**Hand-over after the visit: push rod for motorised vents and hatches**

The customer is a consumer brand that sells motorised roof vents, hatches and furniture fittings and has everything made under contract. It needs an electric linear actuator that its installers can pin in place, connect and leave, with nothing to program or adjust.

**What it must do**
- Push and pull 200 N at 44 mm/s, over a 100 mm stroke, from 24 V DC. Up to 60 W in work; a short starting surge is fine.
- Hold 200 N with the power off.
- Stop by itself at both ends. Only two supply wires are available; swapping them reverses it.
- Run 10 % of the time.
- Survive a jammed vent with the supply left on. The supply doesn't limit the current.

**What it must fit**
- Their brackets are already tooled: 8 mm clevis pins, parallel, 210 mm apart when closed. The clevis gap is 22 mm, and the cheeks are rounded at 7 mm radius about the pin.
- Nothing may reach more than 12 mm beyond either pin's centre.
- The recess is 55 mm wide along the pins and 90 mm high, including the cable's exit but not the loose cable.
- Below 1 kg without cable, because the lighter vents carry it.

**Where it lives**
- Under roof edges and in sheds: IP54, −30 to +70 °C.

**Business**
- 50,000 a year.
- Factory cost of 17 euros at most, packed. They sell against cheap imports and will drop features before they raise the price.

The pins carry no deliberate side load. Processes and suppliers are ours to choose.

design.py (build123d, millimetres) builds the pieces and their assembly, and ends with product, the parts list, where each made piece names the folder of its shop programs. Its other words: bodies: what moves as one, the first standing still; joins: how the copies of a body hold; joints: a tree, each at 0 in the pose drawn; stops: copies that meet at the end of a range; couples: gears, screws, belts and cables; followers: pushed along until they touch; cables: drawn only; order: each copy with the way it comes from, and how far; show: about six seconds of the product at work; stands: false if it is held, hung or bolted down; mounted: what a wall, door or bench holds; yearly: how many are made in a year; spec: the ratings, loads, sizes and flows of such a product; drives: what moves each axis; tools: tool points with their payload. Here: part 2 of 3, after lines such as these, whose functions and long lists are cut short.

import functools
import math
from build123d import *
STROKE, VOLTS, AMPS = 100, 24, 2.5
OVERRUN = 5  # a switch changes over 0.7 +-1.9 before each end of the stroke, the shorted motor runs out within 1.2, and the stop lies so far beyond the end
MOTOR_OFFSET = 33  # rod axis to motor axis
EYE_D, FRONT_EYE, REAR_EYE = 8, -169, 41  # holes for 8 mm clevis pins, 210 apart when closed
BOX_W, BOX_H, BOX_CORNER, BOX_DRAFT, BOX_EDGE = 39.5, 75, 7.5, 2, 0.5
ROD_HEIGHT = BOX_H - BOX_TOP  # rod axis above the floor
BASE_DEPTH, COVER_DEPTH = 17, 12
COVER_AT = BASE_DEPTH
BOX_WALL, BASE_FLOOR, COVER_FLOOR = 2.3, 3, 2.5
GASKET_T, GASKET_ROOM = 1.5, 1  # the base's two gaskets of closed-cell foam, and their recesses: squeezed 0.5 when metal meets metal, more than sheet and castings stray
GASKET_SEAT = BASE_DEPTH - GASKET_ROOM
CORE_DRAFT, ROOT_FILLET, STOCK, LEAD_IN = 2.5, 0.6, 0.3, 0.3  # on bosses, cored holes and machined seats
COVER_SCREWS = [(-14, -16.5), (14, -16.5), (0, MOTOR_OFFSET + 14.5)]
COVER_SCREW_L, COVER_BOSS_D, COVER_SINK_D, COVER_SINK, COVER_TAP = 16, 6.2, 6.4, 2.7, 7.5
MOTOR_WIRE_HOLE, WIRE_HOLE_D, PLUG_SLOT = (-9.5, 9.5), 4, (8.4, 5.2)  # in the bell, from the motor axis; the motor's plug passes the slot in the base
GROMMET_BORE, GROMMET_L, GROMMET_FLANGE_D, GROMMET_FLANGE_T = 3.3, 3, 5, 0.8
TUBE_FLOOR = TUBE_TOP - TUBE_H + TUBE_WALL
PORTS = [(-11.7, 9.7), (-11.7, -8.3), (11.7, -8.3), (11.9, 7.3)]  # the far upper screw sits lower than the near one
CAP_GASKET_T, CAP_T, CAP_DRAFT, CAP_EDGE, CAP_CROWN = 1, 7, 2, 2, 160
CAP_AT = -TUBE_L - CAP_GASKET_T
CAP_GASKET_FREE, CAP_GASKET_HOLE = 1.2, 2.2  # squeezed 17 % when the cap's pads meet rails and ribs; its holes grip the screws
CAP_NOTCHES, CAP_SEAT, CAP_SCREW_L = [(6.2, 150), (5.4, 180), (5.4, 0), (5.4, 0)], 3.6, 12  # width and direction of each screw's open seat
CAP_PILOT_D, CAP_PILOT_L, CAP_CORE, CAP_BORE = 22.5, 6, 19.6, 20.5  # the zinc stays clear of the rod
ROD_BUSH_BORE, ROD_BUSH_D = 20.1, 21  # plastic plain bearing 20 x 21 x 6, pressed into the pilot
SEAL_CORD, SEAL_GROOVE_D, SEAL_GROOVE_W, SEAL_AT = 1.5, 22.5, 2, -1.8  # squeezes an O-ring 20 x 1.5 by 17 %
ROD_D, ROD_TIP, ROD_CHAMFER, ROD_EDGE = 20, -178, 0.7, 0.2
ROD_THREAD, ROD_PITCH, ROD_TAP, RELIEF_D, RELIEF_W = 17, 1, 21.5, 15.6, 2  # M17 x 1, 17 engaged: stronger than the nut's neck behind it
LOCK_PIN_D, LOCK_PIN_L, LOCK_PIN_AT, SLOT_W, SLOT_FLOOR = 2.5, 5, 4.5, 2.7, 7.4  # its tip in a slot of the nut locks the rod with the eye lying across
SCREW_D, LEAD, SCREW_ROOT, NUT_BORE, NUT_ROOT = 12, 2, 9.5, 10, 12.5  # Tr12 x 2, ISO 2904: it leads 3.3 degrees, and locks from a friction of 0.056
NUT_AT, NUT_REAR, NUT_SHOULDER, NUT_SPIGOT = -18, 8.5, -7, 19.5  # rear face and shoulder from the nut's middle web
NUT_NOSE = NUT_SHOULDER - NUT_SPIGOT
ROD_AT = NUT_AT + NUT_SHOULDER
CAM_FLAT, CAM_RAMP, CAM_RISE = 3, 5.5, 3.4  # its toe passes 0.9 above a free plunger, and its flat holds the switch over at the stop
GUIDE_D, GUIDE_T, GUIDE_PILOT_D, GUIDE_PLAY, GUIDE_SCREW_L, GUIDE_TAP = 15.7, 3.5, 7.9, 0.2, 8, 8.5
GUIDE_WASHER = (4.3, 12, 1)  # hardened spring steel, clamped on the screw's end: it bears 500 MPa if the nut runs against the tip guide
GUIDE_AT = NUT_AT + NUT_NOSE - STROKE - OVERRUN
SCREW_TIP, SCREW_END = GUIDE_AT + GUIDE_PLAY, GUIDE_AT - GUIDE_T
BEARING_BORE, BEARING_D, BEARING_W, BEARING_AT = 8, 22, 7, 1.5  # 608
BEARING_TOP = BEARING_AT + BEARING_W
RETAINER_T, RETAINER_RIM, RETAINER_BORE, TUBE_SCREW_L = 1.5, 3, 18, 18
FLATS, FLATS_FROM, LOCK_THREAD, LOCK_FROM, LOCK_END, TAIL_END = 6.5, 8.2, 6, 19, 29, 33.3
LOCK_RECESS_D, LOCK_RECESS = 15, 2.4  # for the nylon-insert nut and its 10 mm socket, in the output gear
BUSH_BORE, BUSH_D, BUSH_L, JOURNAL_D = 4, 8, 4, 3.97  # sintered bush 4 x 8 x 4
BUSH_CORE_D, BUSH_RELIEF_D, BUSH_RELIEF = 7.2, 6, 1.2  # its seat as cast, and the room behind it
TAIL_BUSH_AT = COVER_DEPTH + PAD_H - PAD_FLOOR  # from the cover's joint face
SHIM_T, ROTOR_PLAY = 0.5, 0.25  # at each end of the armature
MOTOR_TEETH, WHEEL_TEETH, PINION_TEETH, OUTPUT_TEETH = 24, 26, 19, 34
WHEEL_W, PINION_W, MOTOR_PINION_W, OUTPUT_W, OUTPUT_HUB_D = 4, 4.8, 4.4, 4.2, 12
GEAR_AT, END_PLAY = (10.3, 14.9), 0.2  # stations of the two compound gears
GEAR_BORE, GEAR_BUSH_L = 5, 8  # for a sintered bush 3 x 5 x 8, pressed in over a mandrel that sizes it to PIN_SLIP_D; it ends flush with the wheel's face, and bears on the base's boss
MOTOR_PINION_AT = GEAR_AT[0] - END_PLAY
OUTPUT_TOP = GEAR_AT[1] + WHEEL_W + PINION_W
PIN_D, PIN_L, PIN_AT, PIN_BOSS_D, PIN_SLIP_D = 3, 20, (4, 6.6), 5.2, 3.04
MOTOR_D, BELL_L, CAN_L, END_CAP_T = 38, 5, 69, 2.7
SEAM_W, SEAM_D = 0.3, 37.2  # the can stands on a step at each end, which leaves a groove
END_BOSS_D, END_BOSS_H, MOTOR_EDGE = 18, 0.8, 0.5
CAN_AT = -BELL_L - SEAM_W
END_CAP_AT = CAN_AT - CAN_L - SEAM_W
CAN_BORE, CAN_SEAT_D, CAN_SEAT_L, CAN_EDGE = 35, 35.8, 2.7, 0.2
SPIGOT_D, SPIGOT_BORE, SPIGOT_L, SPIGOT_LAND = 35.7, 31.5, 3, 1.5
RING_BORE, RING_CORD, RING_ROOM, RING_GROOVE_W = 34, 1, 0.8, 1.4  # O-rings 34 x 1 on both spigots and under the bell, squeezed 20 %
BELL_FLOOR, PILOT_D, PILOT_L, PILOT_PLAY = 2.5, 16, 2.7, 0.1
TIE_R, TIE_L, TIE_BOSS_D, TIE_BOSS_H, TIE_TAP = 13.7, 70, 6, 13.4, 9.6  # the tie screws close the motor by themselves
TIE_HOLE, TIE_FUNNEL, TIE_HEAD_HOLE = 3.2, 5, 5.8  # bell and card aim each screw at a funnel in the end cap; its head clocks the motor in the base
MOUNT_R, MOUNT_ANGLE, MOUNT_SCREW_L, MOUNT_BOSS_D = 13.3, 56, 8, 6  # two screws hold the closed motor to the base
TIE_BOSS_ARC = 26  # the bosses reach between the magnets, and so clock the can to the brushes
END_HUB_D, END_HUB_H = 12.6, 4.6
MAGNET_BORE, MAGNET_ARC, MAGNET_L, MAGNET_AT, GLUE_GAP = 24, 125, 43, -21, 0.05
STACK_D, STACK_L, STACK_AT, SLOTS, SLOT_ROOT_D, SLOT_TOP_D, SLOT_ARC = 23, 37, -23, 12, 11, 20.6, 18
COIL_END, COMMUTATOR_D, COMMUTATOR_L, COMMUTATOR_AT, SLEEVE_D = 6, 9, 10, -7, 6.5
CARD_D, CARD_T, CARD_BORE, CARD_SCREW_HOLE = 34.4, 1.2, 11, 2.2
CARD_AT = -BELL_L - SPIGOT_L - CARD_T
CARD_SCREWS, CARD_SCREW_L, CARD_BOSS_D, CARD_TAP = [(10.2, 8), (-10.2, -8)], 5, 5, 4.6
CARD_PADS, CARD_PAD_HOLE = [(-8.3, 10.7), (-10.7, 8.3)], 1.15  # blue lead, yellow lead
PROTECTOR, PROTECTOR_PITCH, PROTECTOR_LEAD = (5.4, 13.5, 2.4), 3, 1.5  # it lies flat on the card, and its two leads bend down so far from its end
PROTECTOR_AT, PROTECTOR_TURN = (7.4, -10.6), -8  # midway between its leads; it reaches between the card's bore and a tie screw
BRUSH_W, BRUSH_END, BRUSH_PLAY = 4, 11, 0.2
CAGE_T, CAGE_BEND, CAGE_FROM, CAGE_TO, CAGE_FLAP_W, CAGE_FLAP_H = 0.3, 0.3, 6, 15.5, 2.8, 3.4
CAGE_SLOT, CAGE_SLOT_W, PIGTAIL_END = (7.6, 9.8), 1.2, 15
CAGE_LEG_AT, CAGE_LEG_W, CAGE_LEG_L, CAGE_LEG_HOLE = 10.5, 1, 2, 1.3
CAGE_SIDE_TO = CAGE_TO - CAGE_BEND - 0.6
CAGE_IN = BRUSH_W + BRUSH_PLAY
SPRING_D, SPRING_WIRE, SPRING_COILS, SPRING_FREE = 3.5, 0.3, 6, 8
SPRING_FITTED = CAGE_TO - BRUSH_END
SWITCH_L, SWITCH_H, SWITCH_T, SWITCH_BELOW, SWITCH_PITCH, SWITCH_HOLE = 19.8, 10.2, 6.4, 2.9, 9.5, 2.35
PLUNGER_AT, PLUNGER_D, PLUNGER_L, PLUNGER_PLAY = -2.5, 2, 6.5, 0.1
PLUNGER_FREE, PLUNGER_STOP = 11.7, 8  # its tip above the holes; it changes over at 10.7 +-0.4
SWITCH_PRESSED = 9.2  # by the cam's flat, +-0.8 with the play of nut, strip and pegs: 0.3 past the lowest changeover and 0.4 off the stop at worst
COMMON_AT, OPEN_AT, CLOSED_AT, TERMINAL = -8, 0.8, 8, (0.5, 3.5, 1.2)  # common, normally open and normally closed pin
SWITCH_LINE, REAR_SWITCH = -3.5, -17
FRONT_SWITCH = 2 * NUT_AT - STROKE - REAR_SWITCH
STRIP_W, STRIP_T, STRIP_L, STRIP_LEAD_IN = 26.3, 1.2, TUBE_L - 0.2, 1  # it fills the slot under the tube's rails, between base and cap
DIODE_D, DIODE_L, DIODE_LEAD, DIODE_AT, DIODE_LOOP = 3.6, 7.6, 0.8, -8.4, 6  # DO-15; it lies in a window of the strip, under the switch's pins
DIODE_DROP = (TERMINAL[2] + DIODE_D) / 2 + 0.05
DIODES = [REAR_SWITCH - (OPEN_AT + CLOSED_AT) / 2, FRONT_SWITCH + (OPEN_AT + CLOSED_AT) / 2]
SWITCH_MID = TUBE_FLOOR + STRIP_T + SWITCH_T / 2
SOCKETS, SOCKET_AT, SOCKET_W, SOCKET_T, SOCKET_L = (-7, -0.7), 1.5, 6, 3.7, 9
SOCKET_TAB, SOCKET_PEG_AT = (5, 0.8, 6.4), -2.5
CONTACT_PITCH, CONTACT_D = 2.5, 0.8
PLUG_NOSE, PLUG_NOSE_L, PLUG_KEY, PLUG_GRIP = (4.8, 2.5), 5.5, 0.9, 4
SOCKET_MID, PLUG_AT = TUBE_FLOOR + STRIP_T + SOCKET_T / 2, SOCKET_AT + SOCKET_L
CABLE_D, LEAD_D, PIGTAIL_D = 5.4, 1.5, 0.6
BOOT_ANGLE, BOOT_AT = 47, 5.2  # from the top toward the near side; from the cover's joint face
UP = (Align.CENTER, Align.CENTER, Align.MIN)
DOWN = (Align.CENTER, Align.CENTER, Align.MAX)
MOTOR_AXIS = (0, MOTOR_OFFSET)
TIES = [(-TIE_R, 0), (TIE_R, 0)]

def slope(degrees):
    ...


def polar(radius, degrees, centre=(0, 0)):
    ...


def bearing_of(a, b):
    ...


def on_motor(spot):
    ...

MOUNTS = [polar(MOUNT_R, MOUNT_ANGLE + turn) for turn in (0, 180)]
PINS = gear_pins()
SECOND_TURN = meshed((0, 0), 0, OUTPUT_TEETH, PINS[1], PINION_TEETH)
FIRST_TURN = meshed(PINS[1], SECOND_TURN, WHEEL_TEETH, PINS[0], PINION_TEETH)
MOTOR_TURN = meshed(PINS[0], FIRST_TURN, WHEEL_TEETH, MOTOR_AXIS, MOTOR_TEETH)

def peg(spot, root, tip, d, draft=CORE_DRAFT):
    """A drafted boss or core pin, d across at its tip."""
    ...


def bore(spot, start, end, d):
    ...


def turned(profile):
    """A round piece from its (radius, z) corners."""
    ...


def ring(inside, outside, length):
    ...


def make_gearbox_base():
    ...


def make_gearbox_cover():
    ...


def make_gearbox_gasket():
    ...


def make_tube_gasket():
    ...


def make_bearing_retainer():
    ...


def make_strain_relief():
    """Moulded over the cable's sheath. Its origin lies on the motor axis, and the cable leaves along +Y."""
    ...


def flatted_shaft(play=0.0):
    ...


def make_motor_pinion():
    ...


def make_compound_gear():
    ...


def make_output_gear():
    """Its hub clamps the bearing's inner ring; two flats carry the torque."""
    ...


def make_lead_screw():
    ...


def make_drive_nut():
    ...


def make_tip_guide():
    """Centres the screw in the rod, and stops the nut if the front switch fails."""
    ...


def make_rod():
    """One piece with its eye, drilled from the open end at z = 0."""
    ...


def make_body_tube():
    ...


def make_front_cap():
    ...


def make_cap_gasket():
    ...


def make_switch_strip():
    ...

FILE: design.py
# ---------------------------------------------------------------- motor

def make_motor_can():
    with BuildPart() as can:
        add(ring(CAN_BORE, MOTOR_D, CAN_L))
        add([bore((0, 0), start, start + CAN_SEAT_L, CAN_SEAT_D) for start in (0, CAN_L - CAN_SEAT_L)], mode=Mode.SUBTRACT)
        chamfer(can.edges().group_by(Axis.Z)[0] + can.edges().group_by(Axis.Z)[-1], CAN_EDGE)
    return can.part


def spigot(face, way):
    """The step that the can stands on, the land that centres it, and the seat of its O-ring."""
    steps = ((SEAM_W, SEAM_D), (SPIGOT_LAND, SPIGOT_D - 0.1), (SPIGOT_L, CAN_SEAT_D - 2 * RING_ROOM - 0.05))
    return [peg((0, 0), face, face + way * length, d, 1.5) for length, d in steps]


def bell_casting():
    rim = -BELL_L - SPIGOT_L
    with BuildPart() as bell:
        add(peg((0, 0), -BELL_L, 0, MOTOR_D - 0.1, 1))
        chamfer(bell.edges().sort_by(Axis.Z)[-1], 0.3)
        add(spigot(-BELL_L, -1))
        add(peg((0, 0), 0, PILOT_L, PILOT_D - PILOT_PLAY - 0.1, 1))
        add(peg((0, 0), rim, -BELL_FLOOR, SPIGOT_BORE - 0.5), mode=Mode.SUBTRACT)
        add([peg(spot, -BELL_FLOOR, rim, CARD_BOSS_D + 1.4) for spot in CARD_SCREWS])
        add([peg(spot, -BELL_FLOOR, rim, MOUNT_BOSS_D) for spot in MOUNTS])
        fillet(bell.edges().filter_by_position(Axis.Z, -BELL_FLOOR - 0.01, 0.01 - BELL_FLOOR).filter_by(GeomType.CIRCLE), ROOT_FILLET)
        add(peg((0, 0), -BELL_FLOOR, BUSH_L - BELL_FLOOR - STOCK, BUSH_CORE_D), mode=Mode.SUBTRACT)
        add(peg((0, 0), -BELL_FLOOR, PILOT_L, BUSH_RELIEF_D), mode=Mode.SUBTRACT)
        add(peg(MOTOR_WIRE_HOLE, -BELL_FLOOR - ROOT_FILLET, 0, WIRE_HOLE_D, 1.5), mode=Mode.SUBTRACT)
        with Locations((0, 0, -RING_ROOM)):  # groove for the O-ring against the gearbox
            add(ring(RING_BORE + 2 * (RING_CORD - RING_GROOVE_W), RING_BORE + 2 * RING_CORD, RING_ROOM), mode=Mode.SUBTRACT)
    return bell.part


def make_motor_bell():
    rim = -BELL_L - SPIGOT_L
    with BuildPart() as bell:
        add(bell_casting())
        add([bore((0, 0), -BELL_FLOOR, BUSH_L - BELL_FLOOR, BUSH_D), peg((0, 0), -BELL_FLOOR, LEAD_IN - BELL_FLOOR, BUSH_D, 45)], mode=Mode.SUBTRACT)
        for spot in CARD_SCREWS:
            add([bore(spot, rim, rim + CARD_TAP, 2), bore(spot, rim, rim + CARD_TAP + 1, 1.6)], mode=Mode.SUBTRACT)
        add([bore(spot, rim, 0, 3) for spot in MOUNTS], mode=Mode.SUBTRACT)
        add([bore(spot, rim, 0, TIE_HOLE) for spot in TIES], mode=Mode.SUBTRACT)
    return bell.part


def end_cap_casting():
    with BuildPart() as cap:
        add(peg((0, 0), 0, -END_CAP_T, MOTOR_D - 0.1, 1))
        fillet(cap.edges().sort_by(Axis.Z)[0], MOTOR_EDGE)
        add(peg((0, 0), -END_CAP_T, -END_CAP_T - END_BOSS_H, END_BOSS_D, 10))
        fillet(cap.edges().sort_by(Axis.Z)[0], MOTOR_EDGE)
        add(spigot(0, 1))
        add(peg((0, 0), SPIGOT_L, 0, SPIGOT_BORE - 0.3), mode=Mode.SUBTRACT)
        add(peg((0, 0), 0, END_HUB_H, END_HUB_D))
        for middle in (0, 180):
            with BuildSketch():
                with BuildLine(mode=Mode.PRIVATE) as arc:
                    CenterArc((0, 0), TIE_R, middle - TIE_BOSS_ARC / 2, TIE_BOSS_ARC)
                SlotArc(arc.line.edge(), TIE_BOSS_D + 2 * TIE_BOSS_H * slope(1.5))
            extrude(amount=TIE_BOSS_H, dir=(0, 0, 1), taper=1.5)
        fillet(cap.edges().filter_by_position(Axis.Z, -0.01, 0.01).filter_by(GeomType.CIRCLE).filter_by(lambda edge: edge.radius < SPIGOT_BORE / 2), ROOT_FILLET)
        add(peg((0, 0), END_HUB_H, END_HUB_H - BUSH_L + STOCK, BUSH_CORE_D), mode=Mode.SUBTRACT)
        add(peg((0, 0), END_HUB_H, END_HUB_H - BUSH_L - BUSH_RELIEF, BUSH_RELIEF_D), mode=Mode.SUBTRACT)
    return cap.part


def make_motor_end_cap():
    with BuildPart() as cap:
        add(end_cap_casting())
        add([bore((0, 0), END_HUB_H - BUSH_L, END_HUB_H, BUSH_D), peg((0, 0), END_HUB_H, END_HUB_H - LEAD_IN, BUSH_D, 45)], mode=Mode.SUBTRACT)
        for spot in TIES:
            add([bore(spot, TIE_BOSS_H - TIE_TAP, TIE_BOSS_H, 3), bore(spot, TIE_BOSS_H - TIE_TAP - 1.5, TIE_BOSS_H, 2.5)], mode=Mode.SUBTRACT)
            add(peg(spot, TIE_BOSS_H, TIE_BOSS_H - (TIE_FUNNEL - 3) / 2, 3, 45), mode=Mode.SUBTRACT)
    return cap.part


def cage_legs():
    return [(side * (CAGE_IN + CAGE_T) / 2, pole * CAGE_LEG_AT) for pole in (1, -1) for side in (-1, 1)]


def protector_leads():
    return [polar(side * PROTECTOR_PITCH / 2, PROTECTOR_TURN, PROTECTOR_AT) for side in (-1, 1)]


def make_brush_card():
    """The cages stand on its underside, the capacitor and the bimetal protector on top."""
    with BuildPart() as card:
        with BuildSketch():
            Circle(CARD_D / 2)
            for spots, d in (([(0, 0)], CARD_BORE), (TIES, TIE_HOLE), (CARD_SCREWS, CARD_SCREW_HOLE), (cage_legs(), CAGE_LEG_HOLE), ([*CARD_PADS, *protector_leads()], CARD_PAD_HOLE)):
                with Locations(*spots):
                    Circle(d / 2, mode=Mode.SUBTRACT)
        extrude(amount=CARD_T)
    return card.part


def make_brush_cage():
    """Its back lies on z = 0; the two sides with their legs and the spring's flap are folded up."""
    half, high, outer = CAGE_IN / 2 + CAGE_T, CAGE_T + CAGE_IN, CAGE_BEND + CAGE_T
    with BuildPart() as cage:
        with BuildSketch(Plane.XZ.offset(-CAGE_FROM)):
            RectangleRounded(2 * half, 4 * high, outer, align=(Align.CENTER, Align.MIN))
            with Locations((0, CAGE_T)):
                RectangleRounded(CAGE_IN, 4 * high, CAGE_BEND, align=(Align.CENTER, Align.MIN), mode=Mode.SUBTRACT)
            Rectangle(2 * half, high, align=(Align.CENTER, Align.MIN), mode=Mode.INTERSECT)
        extrude(amount=CAGE_FROM - CAGE_SIDE_TO)
        with Locations(*[(x, y, high) for x, y in cage_legs()[:2]]):
            Box(CAGE_T, CAGE_LEG_W, CAGE_LEG_L, align=UP)
        with BuildSketch(Plane.YZ):
            with Locations((CAGE_TO + CAGE_T, 0)):
                RectangleRounded(4 * high, 4 * high, outer, align=(Align.MAX, Align.MIN))
            with Locations((CAGE_TO, CAGE_T)):
                RectangleRounded(4 * high, 4 * high, CAGE_BEND, align=(Align.MAX, Align.MIN), mode=Mode.SUBTRACT)
            with Locations((CAGE_SIDE_TO, 0)):
                Rectangle(high, CAGE_T + CAGE_FLAP_H, align=Align.MIN, mode=Mode.INTERSECT)
        extrude(amount=CAGE_FLAP_W / 2, both=True)
        with BuildSketch():  # the brush's pigtail follows this slot as the brush wears
            SlotCenterPoint((0, sum(CAGE_SLOT) / 2), (0, CAGE_SLOT[1]), CAGE_SLOT_W)
        extrude(amount=CAGE_T, mode=Mode.SUBTRACT)
    return cage.part


def make_brush_spring():
    return ring(SPRING_D - 2 * SPRING_WIRE, SPRING_D, SPRING_FITTED)


# ---------------------------------------------------------------- bought parts

def make_carbon_brush():
    with BuildPart() as brush:
        Box(BRUSH_W, BRUSH_END, BRUSH_W, align=(Align.CENTER, Align.MIN, Align.CENTER))
        chamfer(brush.edges().filter_by(Axis.Y), 0.4)
        Cylinder(COMMUTATOR_D / 2, BRUSH_W, mode=Mode.SUBTRACT)
        with Locations((0, 0, 0)):
            Box(BRUSH_W, COMMUTATOR_D - 2, BRUSH_W, mode=Mode.SUBTRACT)
    return brush.part


def sector(inside, outside, arc):
    with BuildSketch() as shape:
        with BuildLine():
            ThreePointArc(polar(outside / 2, -arc / 2), (outside / 2, 0), polar(outside / 2, arc / 2))
            Line(polar(outside / 2, arc / 2), polar(inside / 2, arc / 2))
            ThreePointArc(polar(inside / 2, arc / 2), (inside / 2, 0), polar(inside / 2, -arc / 2))
            Line(polar(inside / 2, -arc / 2), polar(outside / 2, -arc / 2))
        make_face()
    return shape.sketch


def make_magnet():
    with BuildPart() as magnet:
        extrude(sector(MAGNET_BORE, CAN_BORE - 2 * GLUE_GAP, MAGNET_ARC), amount=-MAGNET_L)
    return magnet.part


def make_armature():
    """Shaft with a flat for the pinion, slotted lamination stack, and a sleeve at each end that bears on a thrust washer."""
    near, far = -BELL_FLOOR - SHIM_T - ROTOR_PLAY, END_CAP_AT + END_HUB_H + SHIM_T + ROTOR_PLAY
    with BuildPart() as armature:
        add(bore((0, 0), END_CAP_AT + END_HUB_H - BUSH_L - 0.2, MOTOR_PINION_AT + MOTOR_PINION_W, JOURNAL_D))
        chamfer(armature.edges().filter_by(GeomType.CIRCLE), 0.3)
        with BuildSketch(Plane.XY.offset(MOTOR_PINION_AT + LEAD_IN)):
            Circle(JOURNAL_D)
            add(flatted_shaft(), mode=Mode.SUBTRACT)
        extrude(amount=MOTOR_PINION_W, mode=Mode.SUBTRACT)
        add(bore((0, 0), far, near, SLEEVE_D))
        with BuildSketch(Plane.XY.offset(STACK_AT)):
            Circle(STACK_D / 2)
            with PolarLocations(0, SLOTS):
                add(sector(SLOT_ROOT_D, SLOT_TOP_D, SLOT_ARC), mode=Mode.SUBTRACT)
            with PolarLocations(STACK_D / 2 - 0.5, SLOTS):
                Rectangle(2, 1.2, mode=Mode.SUBTRACT)
        extrude(amount=-STACK_L)
    return armature.part


def make_winding():
    with BuildPart() as winding:
        for start in (STACK_AT, STACK_AT - STACK_L - COIL_END):
            with BuildPart(mode=Mode.PRIVATE) as head:
                add(ring(SLEEVE_D + 1, SLOT_TOP_D - 0.6, COIL_END))
                fillet(head.edges().group_by(Axis.Z)[-1 if start == STACK_AT else 0], COIL_END / 2 - 0.2)
            add(head.part.moved(Location((0, 0, start))))
        with BuildSketch(Plane.XY.offset(STACK_AT)):
            with PolarLocations(0, SLOTS):
                add(sector(SLOT_ROOT_D + 0.2, SLOT_TOP_D - 0.8, SLOT_ARC - 2))
        extrude(amount=-STACK_L)
    return winding.part


def make_commutator():
    with BuildPart() as commutator:
        with Locations((0, 0, COMMUTATOR_AT - COMMUTATOR_L)):
            add(ring(SLEEVE_D, COMMUTATOR_D, COMMUTATOR_L))
            add(ring(SLEEVE_D, COMMUTATOR_D + 2.5, 1.5))  # hooks for the coil ends
            with PolarLocations(COMMUTATOR_D / 2 + 1, SLOTS):
                Box(3, 0.3, COMMUTATOR_L, align=UP, mode=Mode.SUBTRACT)
    return commutator.part


def make_switch_case():
    top = SWITCH_H - SWITCH_BELOW
    with BuildPart() as case:
        with Locations((0, top - SWITCH_H / 2, 0)):
            Box(SWITCH_L, SWITCH_H, SWITCH_T, align=UP)
        chamfer(case.edges().filter_by(Axis.Z), 0.4)
        add([bore((side * SWITCH_PITCH / 2, 0), 0, SWITCH_T, SWITCH_HOLE) for side in (-1, 1)], mode=Mode.SUBTRACT)
        with Locations(Plane((PLUNGER_AT, top, SWITCH_T / 2), z_dir=(0, 1, 0))):
            Hole((PLUNGER_D + PLUNGER_PLAY) / 2, top + PLUNGER_L - PLUNGER_STOP)  # the plunger's guide
        with BuildSketch(Plane.XY.offset(SWITCH_T - 1.2)):
            with Locations((0, top - SWITCH_H / 2)):
                Rectangle(SWITCH_L, SWITCH_H)
                Rectangle(SWITCH_L - 0.4, SWITCH_H - 0.4, mode=Mode.SUBTRACT)
        extrude(amount=0.15, mode=Mode.SUBTRACT)  # joint of case and cover
    return case.part


def make_switch_plunger():
    """Its domed tip lies at the origin."""
    with BuildPart() as plunger:
        with Locations(Plane((0, -PLUNGER_D / 2, 0), z_dir=(0, 1, 0))):
            Sphere(PLUNGER_D / 2)
            Cylinder(PLUNGER_D / 2, PLUNGER_L - PLUNGER_D / 2, align=DOWN)
    return plunger.part


def make_switch_terminals():
    with BuildPart() as tabs:
        with Locations(*[(x, -SWITCH_BELOW - TERMINAL[1] / 2, SWITCH_T / 2) for x in (COMMON_AT, OPEN_AT, CLOSED_AT)]):
            Box(*TERMINAL)
    return tabs.part


def make_diode():
    span = (CLOSED_AT - OPEN_AT + TERMINAL[0]) / 2
    with BuildPart() as diode:
        with BuildLine(Plane.YZ) as leads:  # looped back to the outer faces of the switch's open and closed pins
            FilletPolyline((DIODE_DROP, -span), (DIODE_DROP, -DIODE_LOOP), (0, -DIODE_LOOP), (0, DIODE_LOOP), (DIODE_DROP, DIODE_LOOP), (DIODE_DROP, span), radius=1.1)
        with BuildSketch(Plane(leads.line @ 0, z_dir=leads.line % 0)):
            Circle(DIODE_LEAD / 2)
        sweep()
        Cylinder(DIODE_D / 2, DIODE_L)
    return diode.part


def plug_nose(key):
    """One upper corner is cut off, the near (0) or the far one (-1), so a plug fits one socket, one way round."""
    with BuildSketch() as nose:
        Rectangle(*PLUG_NOSE)
        chamfer(nose.vertices().group_by(Axis.Y)[-1].sort_by(Axis.X)[key], PLUG_KEY)
    return nose.sketch


def contacts(start, end):
    return [bore((side * CONTACT_PITCH / 2, 0), start, end, CONTACT_D) for side in (-1, 1)]


def socket(key):
    """A shroud round two pins, whose solder tails stand out behind it, over the tab that is staked to the strip."""
    with BuildPart() as shroud:
        Box(SOCKET_W, SOCKET_T, SOCKET_L, align=UP)
        chamfer(shroud.edges().group_by(Axis.Z)[-1], LEAD_IN)
        extrude(plug_nose(key).moved(Location((0, 0, SOCKET_L))), amount=-PLUG_NOSE_L, mode=Mode.SUBTRACT)
        add(contacts(-SOCKET_AT, SOCKET_L - 1.5))
        with Locations((0, (SOCKET_TAB[1] - SOCKET_T) / 2, 0)):
            Box(*SOCKET_TAB, align=DOWN)
        with Locations(Plane((0, 0, SOCKET_PEG_AT - SOCKET_AT), z_dir=(0, 1, 0))):
            Hole(SWITCH_HOLE / 2, SOCKET_T)
    return shroud.part


def plug(key):
    """Its shoulder lies on z = 0; the nose latches in its socket by friction."""
    with BuildPart() as housing:
        extrude(plug_nose(key), amount=-PLUG_NOSE_L)
        chamfer(housing.edges().group_by(Axis.Z)[0], LEAD_IN)
        Box(SOCKET_W, SOCKET_T, PLUG_GRIP, align=UP)
        add(contacts(-PLUG_NOSE_L, 0), mode=Mode.SUBTRACT)
    return housing.part


def make_motor_socket():
    return socket(0)


def make_supply_socket():
    return socket(-1)


def make_motor_plug():
    return plug(0)


def make_supply_plug():
    return plug(-1)


def make_bearing_inner_ring():
    with BuildPart() as inner:
        add(ring(BEARING_BORE, 12.5, BEARING_W))
        chamfer(inner.edges().filter_by(GeomType.CIRCLE).group_by(SortBy.RADIUS)[0], 0.3)
    return inner.part


def make_bearing_outer_ring():
    with BuildPart() as outer:
        add(ring(13.1, BEARING_D, BEARING_W))
        chamfer(outer.edges().filter_by(GeomType.CIRCLE).group_by(SortBy.RADIUS)[-1], 0.3)
    return outer.part


def sintered_bush(inside, outside, length):
    with BuildPart() as bush:
        add(ring(inside, outside, length))
        chamfer(bush.edges().filter_by(GeomType.CIRCLE), 0.2)
    return bush.part


def make_bush():
    return sintered_bush(BUSH_BORE, BUSH_D, BUSH_L)


def make_gear_bush():
    return sintered_bush(PIN_SLIP_D, GEAR_BORE, GEAR_BUSH_L)


def make_rod_bush():
    with BuildPart() as bush:
        add(ring(ROD_BUSH_BORE, ROD_BUSH_D, CAP_PILOT_L))
        chamfer(bush.edges().filter_by(GeomType.CIRCLE), 0.1)
    return bush.part


def make_grommet():
    inside, outside, flange = GROMMET_BORE / 2, WIRE_HOLE_D / 2 + 0.15, GROMMET_FLANGE_D / 2
    return turned([(inside, -GROMMET_L), (outside - 0.2, -GROMMET_L), (outside, 0.6 - GROMMET_L), (outside, 0), (flange, 0), (flange, GROMMET_FLANGE_T), (inside, GROMMET_FLANGE_T)])


def make_gear_pin():
    with BuildPart() as pin:
        Cylinder(PIN_D / 2, PIN_L, align=UP)
        chamfer(pin.edges().filter_by(GeomType.CIRCLE), 0.25)
    return pin.part


def make_thrust_washer():
    return ring(BUSH_BORE, BUSH_D, SHIM_T)


def make_guide_washer():
    return ring(*GUIDE_WASHER)


def o_ring(inside, cord):
    with BuildPart() as seal:
        Torus((inside + cord) / 2, cord / 2)
    return seal.part


def make_motor_ring():
    return o_ring(RING_BORE, RING_CORD)


def make_rod_seal():
    return o_ring(ROD_D, SEAL_CORD)


def make_lock_nut():
    with BuildPart() as nut:
        with BuildSketch():
            RegularPolygon(5, 6, major_radius=False)
        extrude(amount=5.2)
        Cylinder(4.7, 7, align=UP)  # crown round the nylon insert
        fillet(nut.edges().sort_by(Axis.Z)[-1], 0.7)
        Cylinder(LOCK_THREAD / 2, 7, align=UP, mode=Mode.SUBTRACT)
    return nut.part


def make_lock_pin():
    with BuildPart() as pin:
        Cylinder(LOCK_PIN_D / 2, LOCK_PIN_L, align=DOWN)
        chamfer(pin.edges().filter_by(GeomType.CIRCLE), 0.25)
        Cylinder(LOCK_PIN_D / 2 - 0.5, LOCK_PIN_L, align=DOWN, mode=Mode.SUBTRACT)
        Box(0.3, LOCK_PIN_D, LOCK_PIN_L, align=(Align.CENTER, Align.MAX, Align.MAX), mode=Mode.SUBTRACT)
    return pin.part


def machine_screw(d, length, head_d, head_h, edge, key=None):
    """With a hexagon socket of that key, or else a cross recess."""
    with BuildPart() as screw:
        Cylinder(head_d / 2, head_h, align=UP)
        fillet(screw.edges().sort_by(Axis.Z)[-1], edge)
        Cylinder(d / 2, length, align=DOWN)
        with BuildSketch(Plane.XY.offset(head_h)):
            if key:
                RegularPolygon(key / 2, 6, major_radius=False)
            else:
                Rectangle(d, d / 5)
                Rectangle(d / 5, d)
        extrude(amount=-0.55 * head_h, mode=Mode.SUBTRACT)
    return screw.part


def make_cap_screw():
    return machine_screw(2.5, CAP_SCREW_L, 4.5, 2.5, 0.25, key=2)


def make_tube_screw():
    return machine_screw(2.5, TUBE_SCREW_L, 4.5, 2.5, 0.25, key=2)


def make_cover_screw():
    return machine_screw(3, COVER_SCREW_L, 5.6, 2.4, 1.2)


def make_tie_screw():
    return machine_screw(3, TIE_L, 5.5, 3, 0.3, key=2.5)


def make_motor_screw():
    return machine_screw(3, MOUNT_SCREW_L, 5.5, 3, 0.3, key=2.5)


def make_card_screw():
    return machine_screw(2, CARD_SCREW_L, 4, 1.6, 0.8)


def make_guide_screw():
    return machine_screw(4, GUIDE_SCREW_L, 7.6, 2.2, 1.8, key=2.5)


# ---------------------------------------------------------------- places

def point(spot, station):
    return [station, spot[0], ROD_HEIGHT + spot[1]]


def at(station, spot=(0, 0), turn=0, flip=False):
    """A piece's place: its Z toward the lug, or toward the rod's tip if flipped."""
    return Plane(point(spot, station), x_dir=(0, 1, 0), z_dir=(1, 0, 0)).location * Rot(0, 0, turn) * Rot(0, 180 * flip, 0)


STRIP_PLACE = Pos(0, 0, ROD_HEIGHT + TUBE_FLOOR)
REAR_PLACE = STRIP_PLACE * Location((REAR_SWITCH, SWITCH_LINE, STRIP_T + SWITCH_T), (0, 180, 0))
FRONT_PLACE = STRIP_PLACE * Pos(FRONT_SWITCH, SWITCH_LINE, STRIP_T)
RAMP_SLOPE = CAM_RISE / CAM_RAMP
PLUNGER_HOME = SWITCH_PRESSED + (REAR_SWITCH - PLUNGER_AT - NUT_AT - CAM_FLAT / 2) * RAMP_SLOPE - PLUNGER_D / 2 * (math.hypot(1, RAMP_SLOPE) - 1)  # the rear one, on the cam's ramp
BRUSH_AT = CARD_AT - CAGE_IN / 2
RING_AT = (SPIGOT_LAND + SPIGOT_L) / 2
POLES = (0, 180)

if __name__ == "__main__":
    compound_gear, bush, pin, washer, motor_ring = make_compound_gear(), make_bush(), make_gear_pin(), make_thrust_washer(), make_motor_ring()
    gear_bush, magnet, cage, brush, spring = make_gear_bush(), make_magnet(), make_brush_cage(), make_carbon_brush(), make_brush_spring()
    case, plunger, terminals, diode = make_switch_case(), make_switch_plunger(), make_switch_terminals(), make_diode()
    cap_screw, tube_screw, cover_screw, tie_screw, card_screw = make_cap_screw(), make_tube_screw(), make_cover_screw(), make_tie_screw(), make_card_screw()
    motor_screw = make_motor_screw()
    assembly = Compound(children=[
        at(0) * make_gearbox_base(),  # Gearbox base-1
        at(GASKET_SEAT - (GASKET_T - GASKET_ROOM) / 2) * make_gearbox_gasket(),  # Gearbox gasket-1
        at((GASKET_ROOM - GASKET_T) / 2) * make_tube_gasket(),  # Tube gasket-1
        at(COVER_AT) * make_gearbox_cover(),  # Gearbox cover-1
        *[at(COVER_AT + COVER_DEPTH - COVER_SINK, spot) * cover_screw for spot in COVER_SCREWS],  # Cover screw
        at(COVER_AT, MOTOR_AXIS, BOOT_ANGLE) * make_strain_relief(),  # Strain relief-1
        *[at(station, spot) * pin for station, spot in zip(PIN_AT, PINS)],  # Gear pin
        *[at(station, spot, turn) * compound_gear for station, spot, turn in zip(GEAR_AT, PINS, (FIRST_TURN, SECOND_TURN))],  # Compound gear
        *[at(station, spot) * gear_bush for station, spot in zip(GEAR_AT, PINS)],  # Gear bush
        at(OUTPUT_TOP, flip=True) * make_output_gear(),  # Output gear-1
        at(OUTPUT_TOP - LOCK_RECESS) * make_lock_nut(),  # Lock nut-1
        at(COVER_AT + TAIL_BUSH_AT) * bush,  # Bush-1
        at(BEARING_AT) * make_bearing_inner_ring(),  # Bearing inner ring-1
        at(BEARING_AT) * make_bearing_outer_ring(),  # Bearing outer ring-1
        at(BEARING_TOP) * make_bearing_retainer(),  # Bearing retainer-1
        *[at(BEARING_TOP + RETAINER_T, spot) * tube_screw for spot in PORTS],  # Tube screw
        at(0) * make_lead_screw(),  # Lead screw-1
        at(GUIDE_AT) * make_tip_guide(),  # Tip guide-1
        at(SCREW_END, flip=True) * make_guide_washer(),  # Guide washer-1
        at(SCREW_END - GUIDE_WASHER[2], flip=True) * make_guide_screw(),  # Guide screw-1
        at(NUT_AT) * make_drive_nut(),  # Drive nut-1
        at(ROD_AT) * make_rod(),  # Rod-1
        at(ROD_AT - LOCK_PIN_AT, (SLOT_FLOOR + LOCK_PIN_L, 0)) * Rot(0, 90, 0) * make_lock_pin(),  # Lock pin-1
        at(0) * make_body_tube(),  # Body tube-1
        at(CAP_AT + (CAP_GASKET_T - CAP_GASKET_FREE) / 2) * make_cap_gasket(),  # Cap gasket-1
        at(CAP_AT) * make_front_cap(),  # Front cap-1
        at(CAP_AT + SEAL_AT) * make_rod_seal(),  # Rod seal-1
        at(CAP_AT) * make_rod_bush(),  # Rod bush-1
        *[at(CAP_AT - CAP_SEAT, spot, flip=True) * cap_screw for spot in PORTS],  # Cap screw
        STRIP_PLACE * make_switch_strip(),  # Switch strip-1
        *[place * case for place in (REAR_PLACE, FRONT_PLACE)],  # End switch
        *[place * Pos(PLUNGER_AT, tip, SWITCH_T / 2) * plunger for place, tip in ((REAR_PLACE, PLUNGER_HOME), (FRONT_PLACE, PLUNGER_FREE))],  # End switch plunger
        *[place * terminals for place in (REAR_PLACE, FRONT_PLACE)],  # End switch terminals
        *[at(station, (DIODE_AT, SWITCH_MID - DIODE_DROP), flip=flip) * diode for station, flip in zip(DIODES, (False, True))],  # Diode
        at(SOCKET_AT, (SOCKETS[0], SOCKET_MID)) * make_motor_socket(),  # Motor socket-1
        at(SOCKET_AT, (SOCKETS[1], SOCKET_MID)) * make_supply_socket(),  # Supply socket-1
        at(PLUG_AT, (SOCKETS[0], SOCKET_MID)) * make_motor_plug(),  # Motor plug-1
        at(PLUG_AT, (SOCKETS[1], SOCKET_MID)) * make_supply_plug(),  # Supply plug-1
        at(0, MOTOR_AXIS) * make_motor_bell(),  # Motor bell-1
        at(-BELL_FLOOR, MOTOR_AXIS) * bush,  # Bush-2
        at(0, on_motor(MOTOR_WIRE_HOLE)) * make_grommet(),  # Grommet-1
        at(CAN_AT - CAN_L, MOTOR_AXIS) * make_motor_can(),  # Motor can-1
        *[at(station, MOTOR_AXIS) * motor_ring for station in (-BELL_L - RING_AT, END_CAP_AT + RING_AT, -RING_ROOM / 2)],  # Motor ring
        *[at(MAGNET_AT, MOTOR_AXIS, pole + 90) * magnet for pole in POLES],  # Magnet
        at(END_CAP_AT, MOTOR_AXIS) * make_motor_end_cap(),  # Motor end cap-1
        at(END_CAP_AT + END_HUB_H - BUSH_L, MOTOR_AXIS) * bush,  # Bush-3
        *[at(0, on_motor(spot)) * tie_screw for spot in TIES],  # Tie screw
        *[at(BASE_FLOOR, on_motor(spot)) * motor_screw for spot in MOUNTS],  # Motor screw
        at(CARD_AT, MOTOR_AXIS) * make_brush_card(),  # Brush card-1
        *[at(CARD_AT, on_motor(spot), flip=True) * card_screw for spot in CARD_SCREWS],  # Card screw
        *[at(CARD_AT - CAGE_IN - CAGE_T, MOTOR_AXIS, pole) * cage for pole in POLES],  # Brush cage
        *[at(BRUSH_AT, MOTOR_AXIS, pole) * brush for pole in POLES],  # Carbon brush
        *[at(BRUSH_AT, MOTOR_AXIS, pole) * Location((0, BRUSH_END, 0), (-90, 0, 0)) * spring for pole in POLES],  # Brush spring
        at(0, MOTOR_AXIS, MOTOR_TURN) * make_armature(),  # Armature-1
        at(0, MOTOR_AXIS, MOTOR_TURN) * make_winding(),  # Winding-1
        at(0, MOTOR_AXIS, MOTOR_TURN) * make_commutator(),  # Commutator-1
        *[at(station, MOTOR_AXIS) * washer for station in (-BELL_FLOOR - SHIM_T, END_CAP_AT + END_HUB_H)],  # Thrust washer
        at(MOTOR_PINION_AT, MOTOR_AXIS, MOTOR_TURN) * make_motor_pinion(),  # Motor pinion-1
    ])


# ---------------------------------------------------------------- product

ALONG, OUTWARD = [1, 0, 0], [-1, 0, 0]
SILVER = "#bcbdbf paint"
ARMATURE = "wound armature 23 x 37 on a 4 mm shaft with a flat, for a DC motor 24 V, 3500 rpm and 0.09 N m at 1.9 A"
END_SWITCH = "subminiature changeover microswitch with long-overtravel cam plunger, 20 x 10, 5 A, PCB"
CONNECTOR = {"material": "PA66, tinned brass contacts", "finish": "white plastic", "grams": 0.25}

def made(name, material, finish, **more):
    return {name: {"folder": name.lower().replace(" ", "_"), "material": material, "finish": finish, **more}}


def thread(male, d, pitch, start, end):
    return {"male": male, "d": d, "pitch": pitch, "from": [0, 0, start], "to": [0, 0, end]}


def copies(name, count):
    return [f"{name}-{k + 1}" for k in range(count)]


def via(spot, station, heading):
    """A point of a cable on the frame; heading is (across, up, toward the lug)."""
    return ["frame", point(spot, station), [heading[2], heading[0], heading[1]]]


def in_boot(radius, above=0.0):
    """A point (across, up, station) on the boot's axis, or above it."""
    return (*polar(radius, 90 + BOOT_ANGLE, MOTOR_AXIS), COVER_AT + BOOT_AT + above)


def lead(colour, *corners):
    """It runs straight between corners (across, up, station), and bends round each."""
    corners = [Vector(corner) for corner in corners]
    runs = [(b - a).normalized() for a, b in zip(corners, corners[1:])]
    way = [(corners[0], runs[0])]
    for corner, before, after in zip(corners[1:], runs, runs[1:]):
        reach = LEAD_BEND * slope(before.get_angle(after) / 2)
        way += [(corner - before * reach, before), (corner + after * reach, after)]
    return {"d": LEAD_D, "finish": f"{colour} plastic", "through": [via((p.X, p.Y), p.Z, tuple(heading)) for p, heading in (*way, (corners[-1], runs[-1]))]}


def from_card(pad, level):
    """A motor lead's way from its pad, through grommet and base, into the lane."""
    hole = on_motor(polar(LEAD_PITCH / 2, bearing_of(MOTOR_WIRE_HOLE, pad), MOTOR_WIRE_HOLE))
    card, high = CARD_AT + CARD_T, LANE_AT + level * LEAD_PITCH
    return [(*on_motor(pad), card), (*on_motor(pad), card + 1), (*hole, card + 4), (*hole, high), (LANE, MOTOR_OFFSET + 1.5, high)]


def from_boot(above, level):
    """A core's way from the end of the sheath into the lane."""
    return [in_boot(BOX_W / 2 - BOX_WALL - 1, above), in_boot(12.2, above), (LANE, MOTOR_OFFSET - 2 - 0.6 * level, LANE_AT + level * LEAD_PITCH)]


def to_plug(level):
    """The leads lie one above the other behind the guard, climb over the corner, and come down into their plugs."""
    low, high = (station + level * LEAD_PITCH for station in (LANE_AT, PLUG_AT + PLUG_GRIP + LEAD_BEND + 0.1))
    round_gear = [(-9, -14.3, high)] if level > 1 else []
    return [(LANE, 11 + 0.7 * level, low), (LANE, 1 + 0.7 * level, high), (LANE, -5, high), *round_gear, (CONTACTS[level], SOCKET_MID, high), (CONTACTS[level], SOCKET_MID, PLUG_AT + PLUG_GRIP)]


def onto_pin(lane, across, station):
    """A lead on the strip passes over the switches' pins, and comes down on its own."""
    return [(lane, OVER_PINS, station + 9), (across, SWITCH_MID + (TERMINAL[2] + LEAD_D) / 2, station + 3), (across, SWITCH_MID + (TERMINAL[2] + LEAD_D) / 2, station)]


def put(names, way, travel, **more):
    return {"put": [names] if isinstance(names, str) else names, "from": way, "travel": travel, **more}


def switch_parts(k):
    return [f"End switch-{k}", f"End switch plunger-{k}", f"End switch terminals-{k}"]


LEAD_BEND, LEAD_PITCH = 3 * LEAD_D, LEAD_D + 0.1
LANE, LANE_AT = -15.8, 10  # the leads' way between the guard and the gearbox's near wall, and the station of the lowest
CONTACTS = [across + side * CONTACT_PITCH / 2 for across in SOCKETS for side in (-1, 1)]
STRIP_LANES = [SWITCH_LINE - SWITCH_BELOW - 0.9 - k * LEAD_PITCH for k in range(3)]
OVER_PINS, PAST_PINS = SWITCH_MID + LEAD_PITCH, SWITCH_LINE - SWITCH_BELOW - TERMINAL[1] - LEAD_PITCH / 2
OUT_OF_BOOT = (*polar(1, 90 + BOOT_ANGLE), 0)
CABLE_END = ((-135, CABLE_D / 2 - ROD_HEIGHT), 80)  # where the sheath is stripped

product = {
    "name": "Electric linear actuator, 24 V, 100 mm stroke, 200 N",
    "yearly": 50000,
    "pieces": {  # gaskets, O-rings and boot are drawn at their free size, into what squeezes them
        **made("Gearbox base", "aluminium A380", SILVER),
        **made("Gearbox cover", "aluminium A380", SILVER),
        **made("Gearbox gasket", "foam", "black rubber"),
        **made("Tube gasket", "foam", "black rubber"),
        **made("Strain relief", "TPE", "black plastic"),
        **made("Bearing retainer", "steel DC01", "zinc steel"),
        **made("Motor pinion", "sintered steel", "blackened steel"),
        **made("Compound gear", "sintered steel", "blackened steel"),
        **made("Output gear", "sintered steel", "blackened steel"),
        **made("Lead screw", "steel C45", "steel"),
        **made("Tip guide", "acetal (POM)", "white plastic"),
        **made("Drive nut", "acetal (POM)", "white plastic", threads=[thread(True, ROD_THREAD, ROD_PITCH, NUT_NOSE, NUT_SHOULDER - RELIEF_W)]),
        **made("Rod", "aluminium 6061-T6", "aluminium", threads=[thread(False, ROD_THREAD, ROD_PITCH, 0, -ROD_TAP)]),
        **made("Body tube", "aluminium 6063-T6", "aluminium"),
        **made("Cap gasket", "rubber NBR", "#0a9c86 rubber"),
        **made("Front cap", "zinc", "#5c5854 paint"),
        **made("Switch strip", "PA6-GF30 V0", "black plastic", set=True),
        **made("Motor bell", "aluminium A380", SILVER),
        **made("Motor can", "mild steel S235", "#c4c5c7 paint"),
        **made("Motor end cap", "aluminium A380", SILVER),
        **made("Brush card", "FR4", "green"),
        **made("Brush cage", "brass C260", "brass"),
        **made("Brush spring", "stainless steel 304", "stainless steel"),
        "Armature": {"bought": ARMATURE, "material": "electrical steel", "finish": "steel", "grams": 82},
        "Winding": {"bought": ARMATURE, "material": "copper", "finish": "copper", "grams": 38},
        "Commutator": {"bought": ARMATURE, "material": "copper", "finish": "copper", "grams": 3},
        "Magnet": {"bought": "ferrite arc magnet for a DC motor stator, 35 x 24 x 43, 125 degrees", "material": "ferrite", "finish": "dark grey", "grams": 37},
        "Carbon brush": {"bought": "motor carbon brush 4 x 4 x 7 with pigtail, 3 A", "material": "copper graphite", "finish": "black", "grams": 0.4},
        "Bush": {"bought": "sintered bronze bush 4 x 8 x 4", "material": "sintered bronze SINT-A50, oil-soaked", "finish": "bronze, brass-coloured", "grams": 1},
        "Gear bush": {"bought": "sintered bronze bush 3 x 5 x 8", "material": "sintered bronze SINT-A50, oil-soaked", "finish": "bronze, brass-coloured", "grams": 0.7},
        "Grommet": {"bought": "rubber sleeve grommet for a 4 mm hole, 3 long", "material": "rubber", "finish": "black rubber", "grams": 0.03},
        "Thrust washer": {"bought": "shim ring 4 x 8 x 0.5, steel, DIN 988", "material": "steel", "finish": "steel", "grams": 0.15},
        "Motor ring": {"bought": f"ORING {RING_BORE}x{RING_CORD}"},
        "Gear pin": {"bought": "hardened dowel pin 3 m6 x 20, steel, ISO 8734", "material": "hardened steel, 60 HRC", "finish": "ground steel", "grams": 1.1},
        "Bearing inner ring": {"bought": "BEARING 608"},
        "Bearing outer ring": {"bought": "BEARING 608"},
        "Rod seal": {"bought": "ORING 20x1.5"},
        "Rod bush": {"bought": "self-lubricating plastic plain bearing bush 20 x 21 x 6", "material": "PA with solid lubricant", "finish": "dark grey plastic", "grams": 0.25},
        "End switch": {"bought": END_SWITCH, "material": "pbt", "finish": "grey plastic", "grams": 1.3},
        "End switch plunger": {"bought": END_SWITCH, "material": "acetal (POM)", "finish": "red plastic", "grams": 0.03},
        "End switch terminals": {"bought": END_SWITCH, "material": "brass", "finish": "silver-plated", "grams": 0.066},
        "Diode": {"bought": "silicon rectifier diode 1N5404S, 3 A 400 V, DO-15", "material": "epoxy, copper leads", "finish": "black plastic", "grams": 0.4},
        "Motor socket": {"bought": "2-pole socket with solder tails and mounting tab, 2.5 mm pitch, 5 A, key A", **CONNECTOR},
        "Supply socket": {"bought": "2-pole socket with solder tails and mounting tab, 2.5 mm pitch, 5 A, key B", **CONNECTOR},
        "Motor plug": {"bought": "2-pole crimp plug with friction lock, 2.5 mm pitch, 5 A, key A", **CONNECTOR},
        "Supply plug": {"bought": "2-pole crimp plug with friction lock, 2.5 mm pitch, 5 A, key B", **CONNECTOR},
        "Guide washer": {"bought": "flat washer 4.3 x 12 x 1, hardened spring steel", "material": "spring steel", "finish": "oiled spring steel", "grams": 0.77},
        "Lock nut": {"bought": "ISO7040 M6"},
        "Lock pin": {"bought": f"slotted spring pin ISO 8752 {LOCK_PIN_D} x {LOCK_PIN_L}", "material": "spring steel", "finish": "oiled spring steel", "grams": 0.11},
        # Every screw comes with a thread-locking patch.
        "Cap screw": {"bought": f"ISO4762 M2.5x{CAP_SCREW_L}", "finish": "stainless steel"},
        "Tube screw": {"bought": f"ISO4762 M2.5x{TUBE_SCREW_L}"},
        "Cover screw": {"bought": f"ISO7045 M3x{COVER_SCREW_L}", "finish": "stainless steel"},
        "Tie screw": {"bought": f"ISO4762 M3x{TIE_L}", "finish": "stainless steel"},  # austenitic, so the magnets don't pull it aside
        "Motor screw": {"bought": f"ISO4762 M3x{MOUNT_SCREW_L}"},
        "Card screw": {"bought": f"ISO7045 M2x{CARD_SCREW_L}"},
        "Guide screw": {"bought": f"ISO7380 M4x{GUIDE_SCREW_L}"},
    },
    "bodies": {
        "frame": ["Gearbox base-1"],  # the brushes count to the frame, though their springs feed them 2.2 along the cages as they wear
        "rod": ["Drive nut-1", "Rod-1", "Lock pin-1"],
        "screw": ["Lead screw-1", "Bearing inner ring-1", "Output gear-1", "Lock nut-1", "Tip guide-1", "Guide washer-1", "Guide screw-1"],  # the tip guide is free to spin on its pilot
        "second gear": ["Compound gear-2", "Gear bush-2"],
        "first gear": ["Compound gear-1", "Gear bush-1"],
        "rotor": ["Armature-1", "Winding-1", "Commutator-1", "Motor pinion-1"],
        "rear plunger": ["End switch plunger-1"],
        "front plunger": ["End switch plunger-2"],
    },
    "joins": [
        *[[pin, "Gearbox base-1", "press"] for pin in copies("Gear pin", 2)],
        *[[bush, seat, "press"] for bush, seat in zip(copies("Bush", 3), ("Gearbox cover-1", "Motor bell-1", "Motor end cap-1"))],
        *[[bush, gear, "press"] for bush, gear in zip(copies("Gear bush", 2), copies("Compound gear", 2))],
        ["Rod bush-1", "Front cap-1", "press"],
        ["Grommet-1", "Motor bell-1", "press"],
        ["Motor pinion-1", "Armature-1", "glue"],
        ["Lock pin-1", "Rod-1", "press"],
        *[[magnet, "Motor can-1", "glue"] for magnet in copies("Magnet", 2)],
        *[[cage, "Brush card-1", "solder"] for cage in copies("Brush cage", 2)],
        *[["Switch strip-1", part, "stake"] for part in (*copies("End switch", 2), "Motor socket-1", "Supply socket-1")],
        *[[f"{name} plug-1", f"{name} socket-1", "press"] for name in ("Motor", "Supply")],
        *[[diode, tabs, "solder"] for diode, tabs in zip(copies("Diode", 2), copies("End switch terminals", 2))],
    ],
    "joints": [
        {"name": "stroke", "type": "slide", "on": "frame", "moves": "rod", "at": point((0, 0), CAP_AT), "axis": OUTWARD, "range": [-OVERRUN, STROKE + OVERRUN]},
        {"name": "screw", "type": "hinge", "on": "frame", "moves": "screw", "at": point((0, 0), BEARING_AT), "axis": ALONG},
        {"name": "second gear", "type": "hinge", "on": "frame", "moves": "second gear", "at": point(PINS[1], GEAR_AT[1]), "axis": ALONG},
        {"name": "first gear", "type": "hinge", "on": "frame", "moves": "first gear", "at": point(PINS[0], GEAR_AT[0]), "axis": ALONG},
        {"name": "rotor", "type": "hinge", "on": "frame", "moves": "rotor", "at": point(MOTOR_AXIS, 0), "axis": ALONG},
        *[{"name": name, "type": "slide", "on": "frame", "moves": name, "at": point((SWITCH_LINE + tip, SWITCH_MID), station), "axis": [0, -1, 0], "range": [tip - PLUNGER_FREE, tip - PLUNGER_STOP]}
          for name, station, tip in (("rear plunger", REAR_SWITCH - PLUNGER_AT, PLUNGER_HOME), ("front plunger", FRONT_SWITCH + PLUNGER_AT, PLUNGER_FREE))],
    ],
    "stops": [
        {"joint": "stroke", "at": -OVERRUN, "between": ["Drive nut-1", "Gearbox base-1"]},
        {"joint": "stroke", "at": STROKE + OVERRUN, "between": ["Drive nut-1", "Tip guide-1"]},
    ],
    "couples": [  # counted from the stroke back to the rotor, while the power goes from the rotor to the rod
        {"follows": "screw", "drive": "stroke", "ratio": 360 / LEAD, "between": ["Lead screw-1", "Drive nut-1"]},
        {"follows": "second gear", "drive": "screw", "ratio": -OUTPUT_TEETH / PINION_TEETH, "between": ["Compound gear-2", "Output gear-1"]},
        {"follows": "first gear", "drive": "second gear", "ratio": -WHEEL_TEETH / PINION_TEETH, "between": ["Compound gear-1", "Compound gear-2"]},
        {"follows": "rotor", "drive": "first gear", "ratio": -WHEEL_TEETH / MOTOR_TEETH, "between": ["Motor pinion-1", "Compound gear-1"]},
    ],
    "followers": [
        {"joint": "rear plunger", "between": ["End switch plunger-1", "Drive nut-1"], "toward": -1},
        {"joint": "front plunger", "between": ["End switch plunger-2", "Drive nut-1"], "toward": -1},
    ],
    # The screw locks itself; at a friction as low as 0.05, 200 N put 2 N mm on the rotor against 5 of its drag. So there is no holding brake.
    "drives": [{"joint": "stroke", "by": ["Magnet-1", "Armature-1"], "rated": 200, "peak": 280, "speed": 44}],
    "tools": [{"on": "Rod-1", "at": point((0, 0), FRONT_EYE), "payload_kg": 20}],
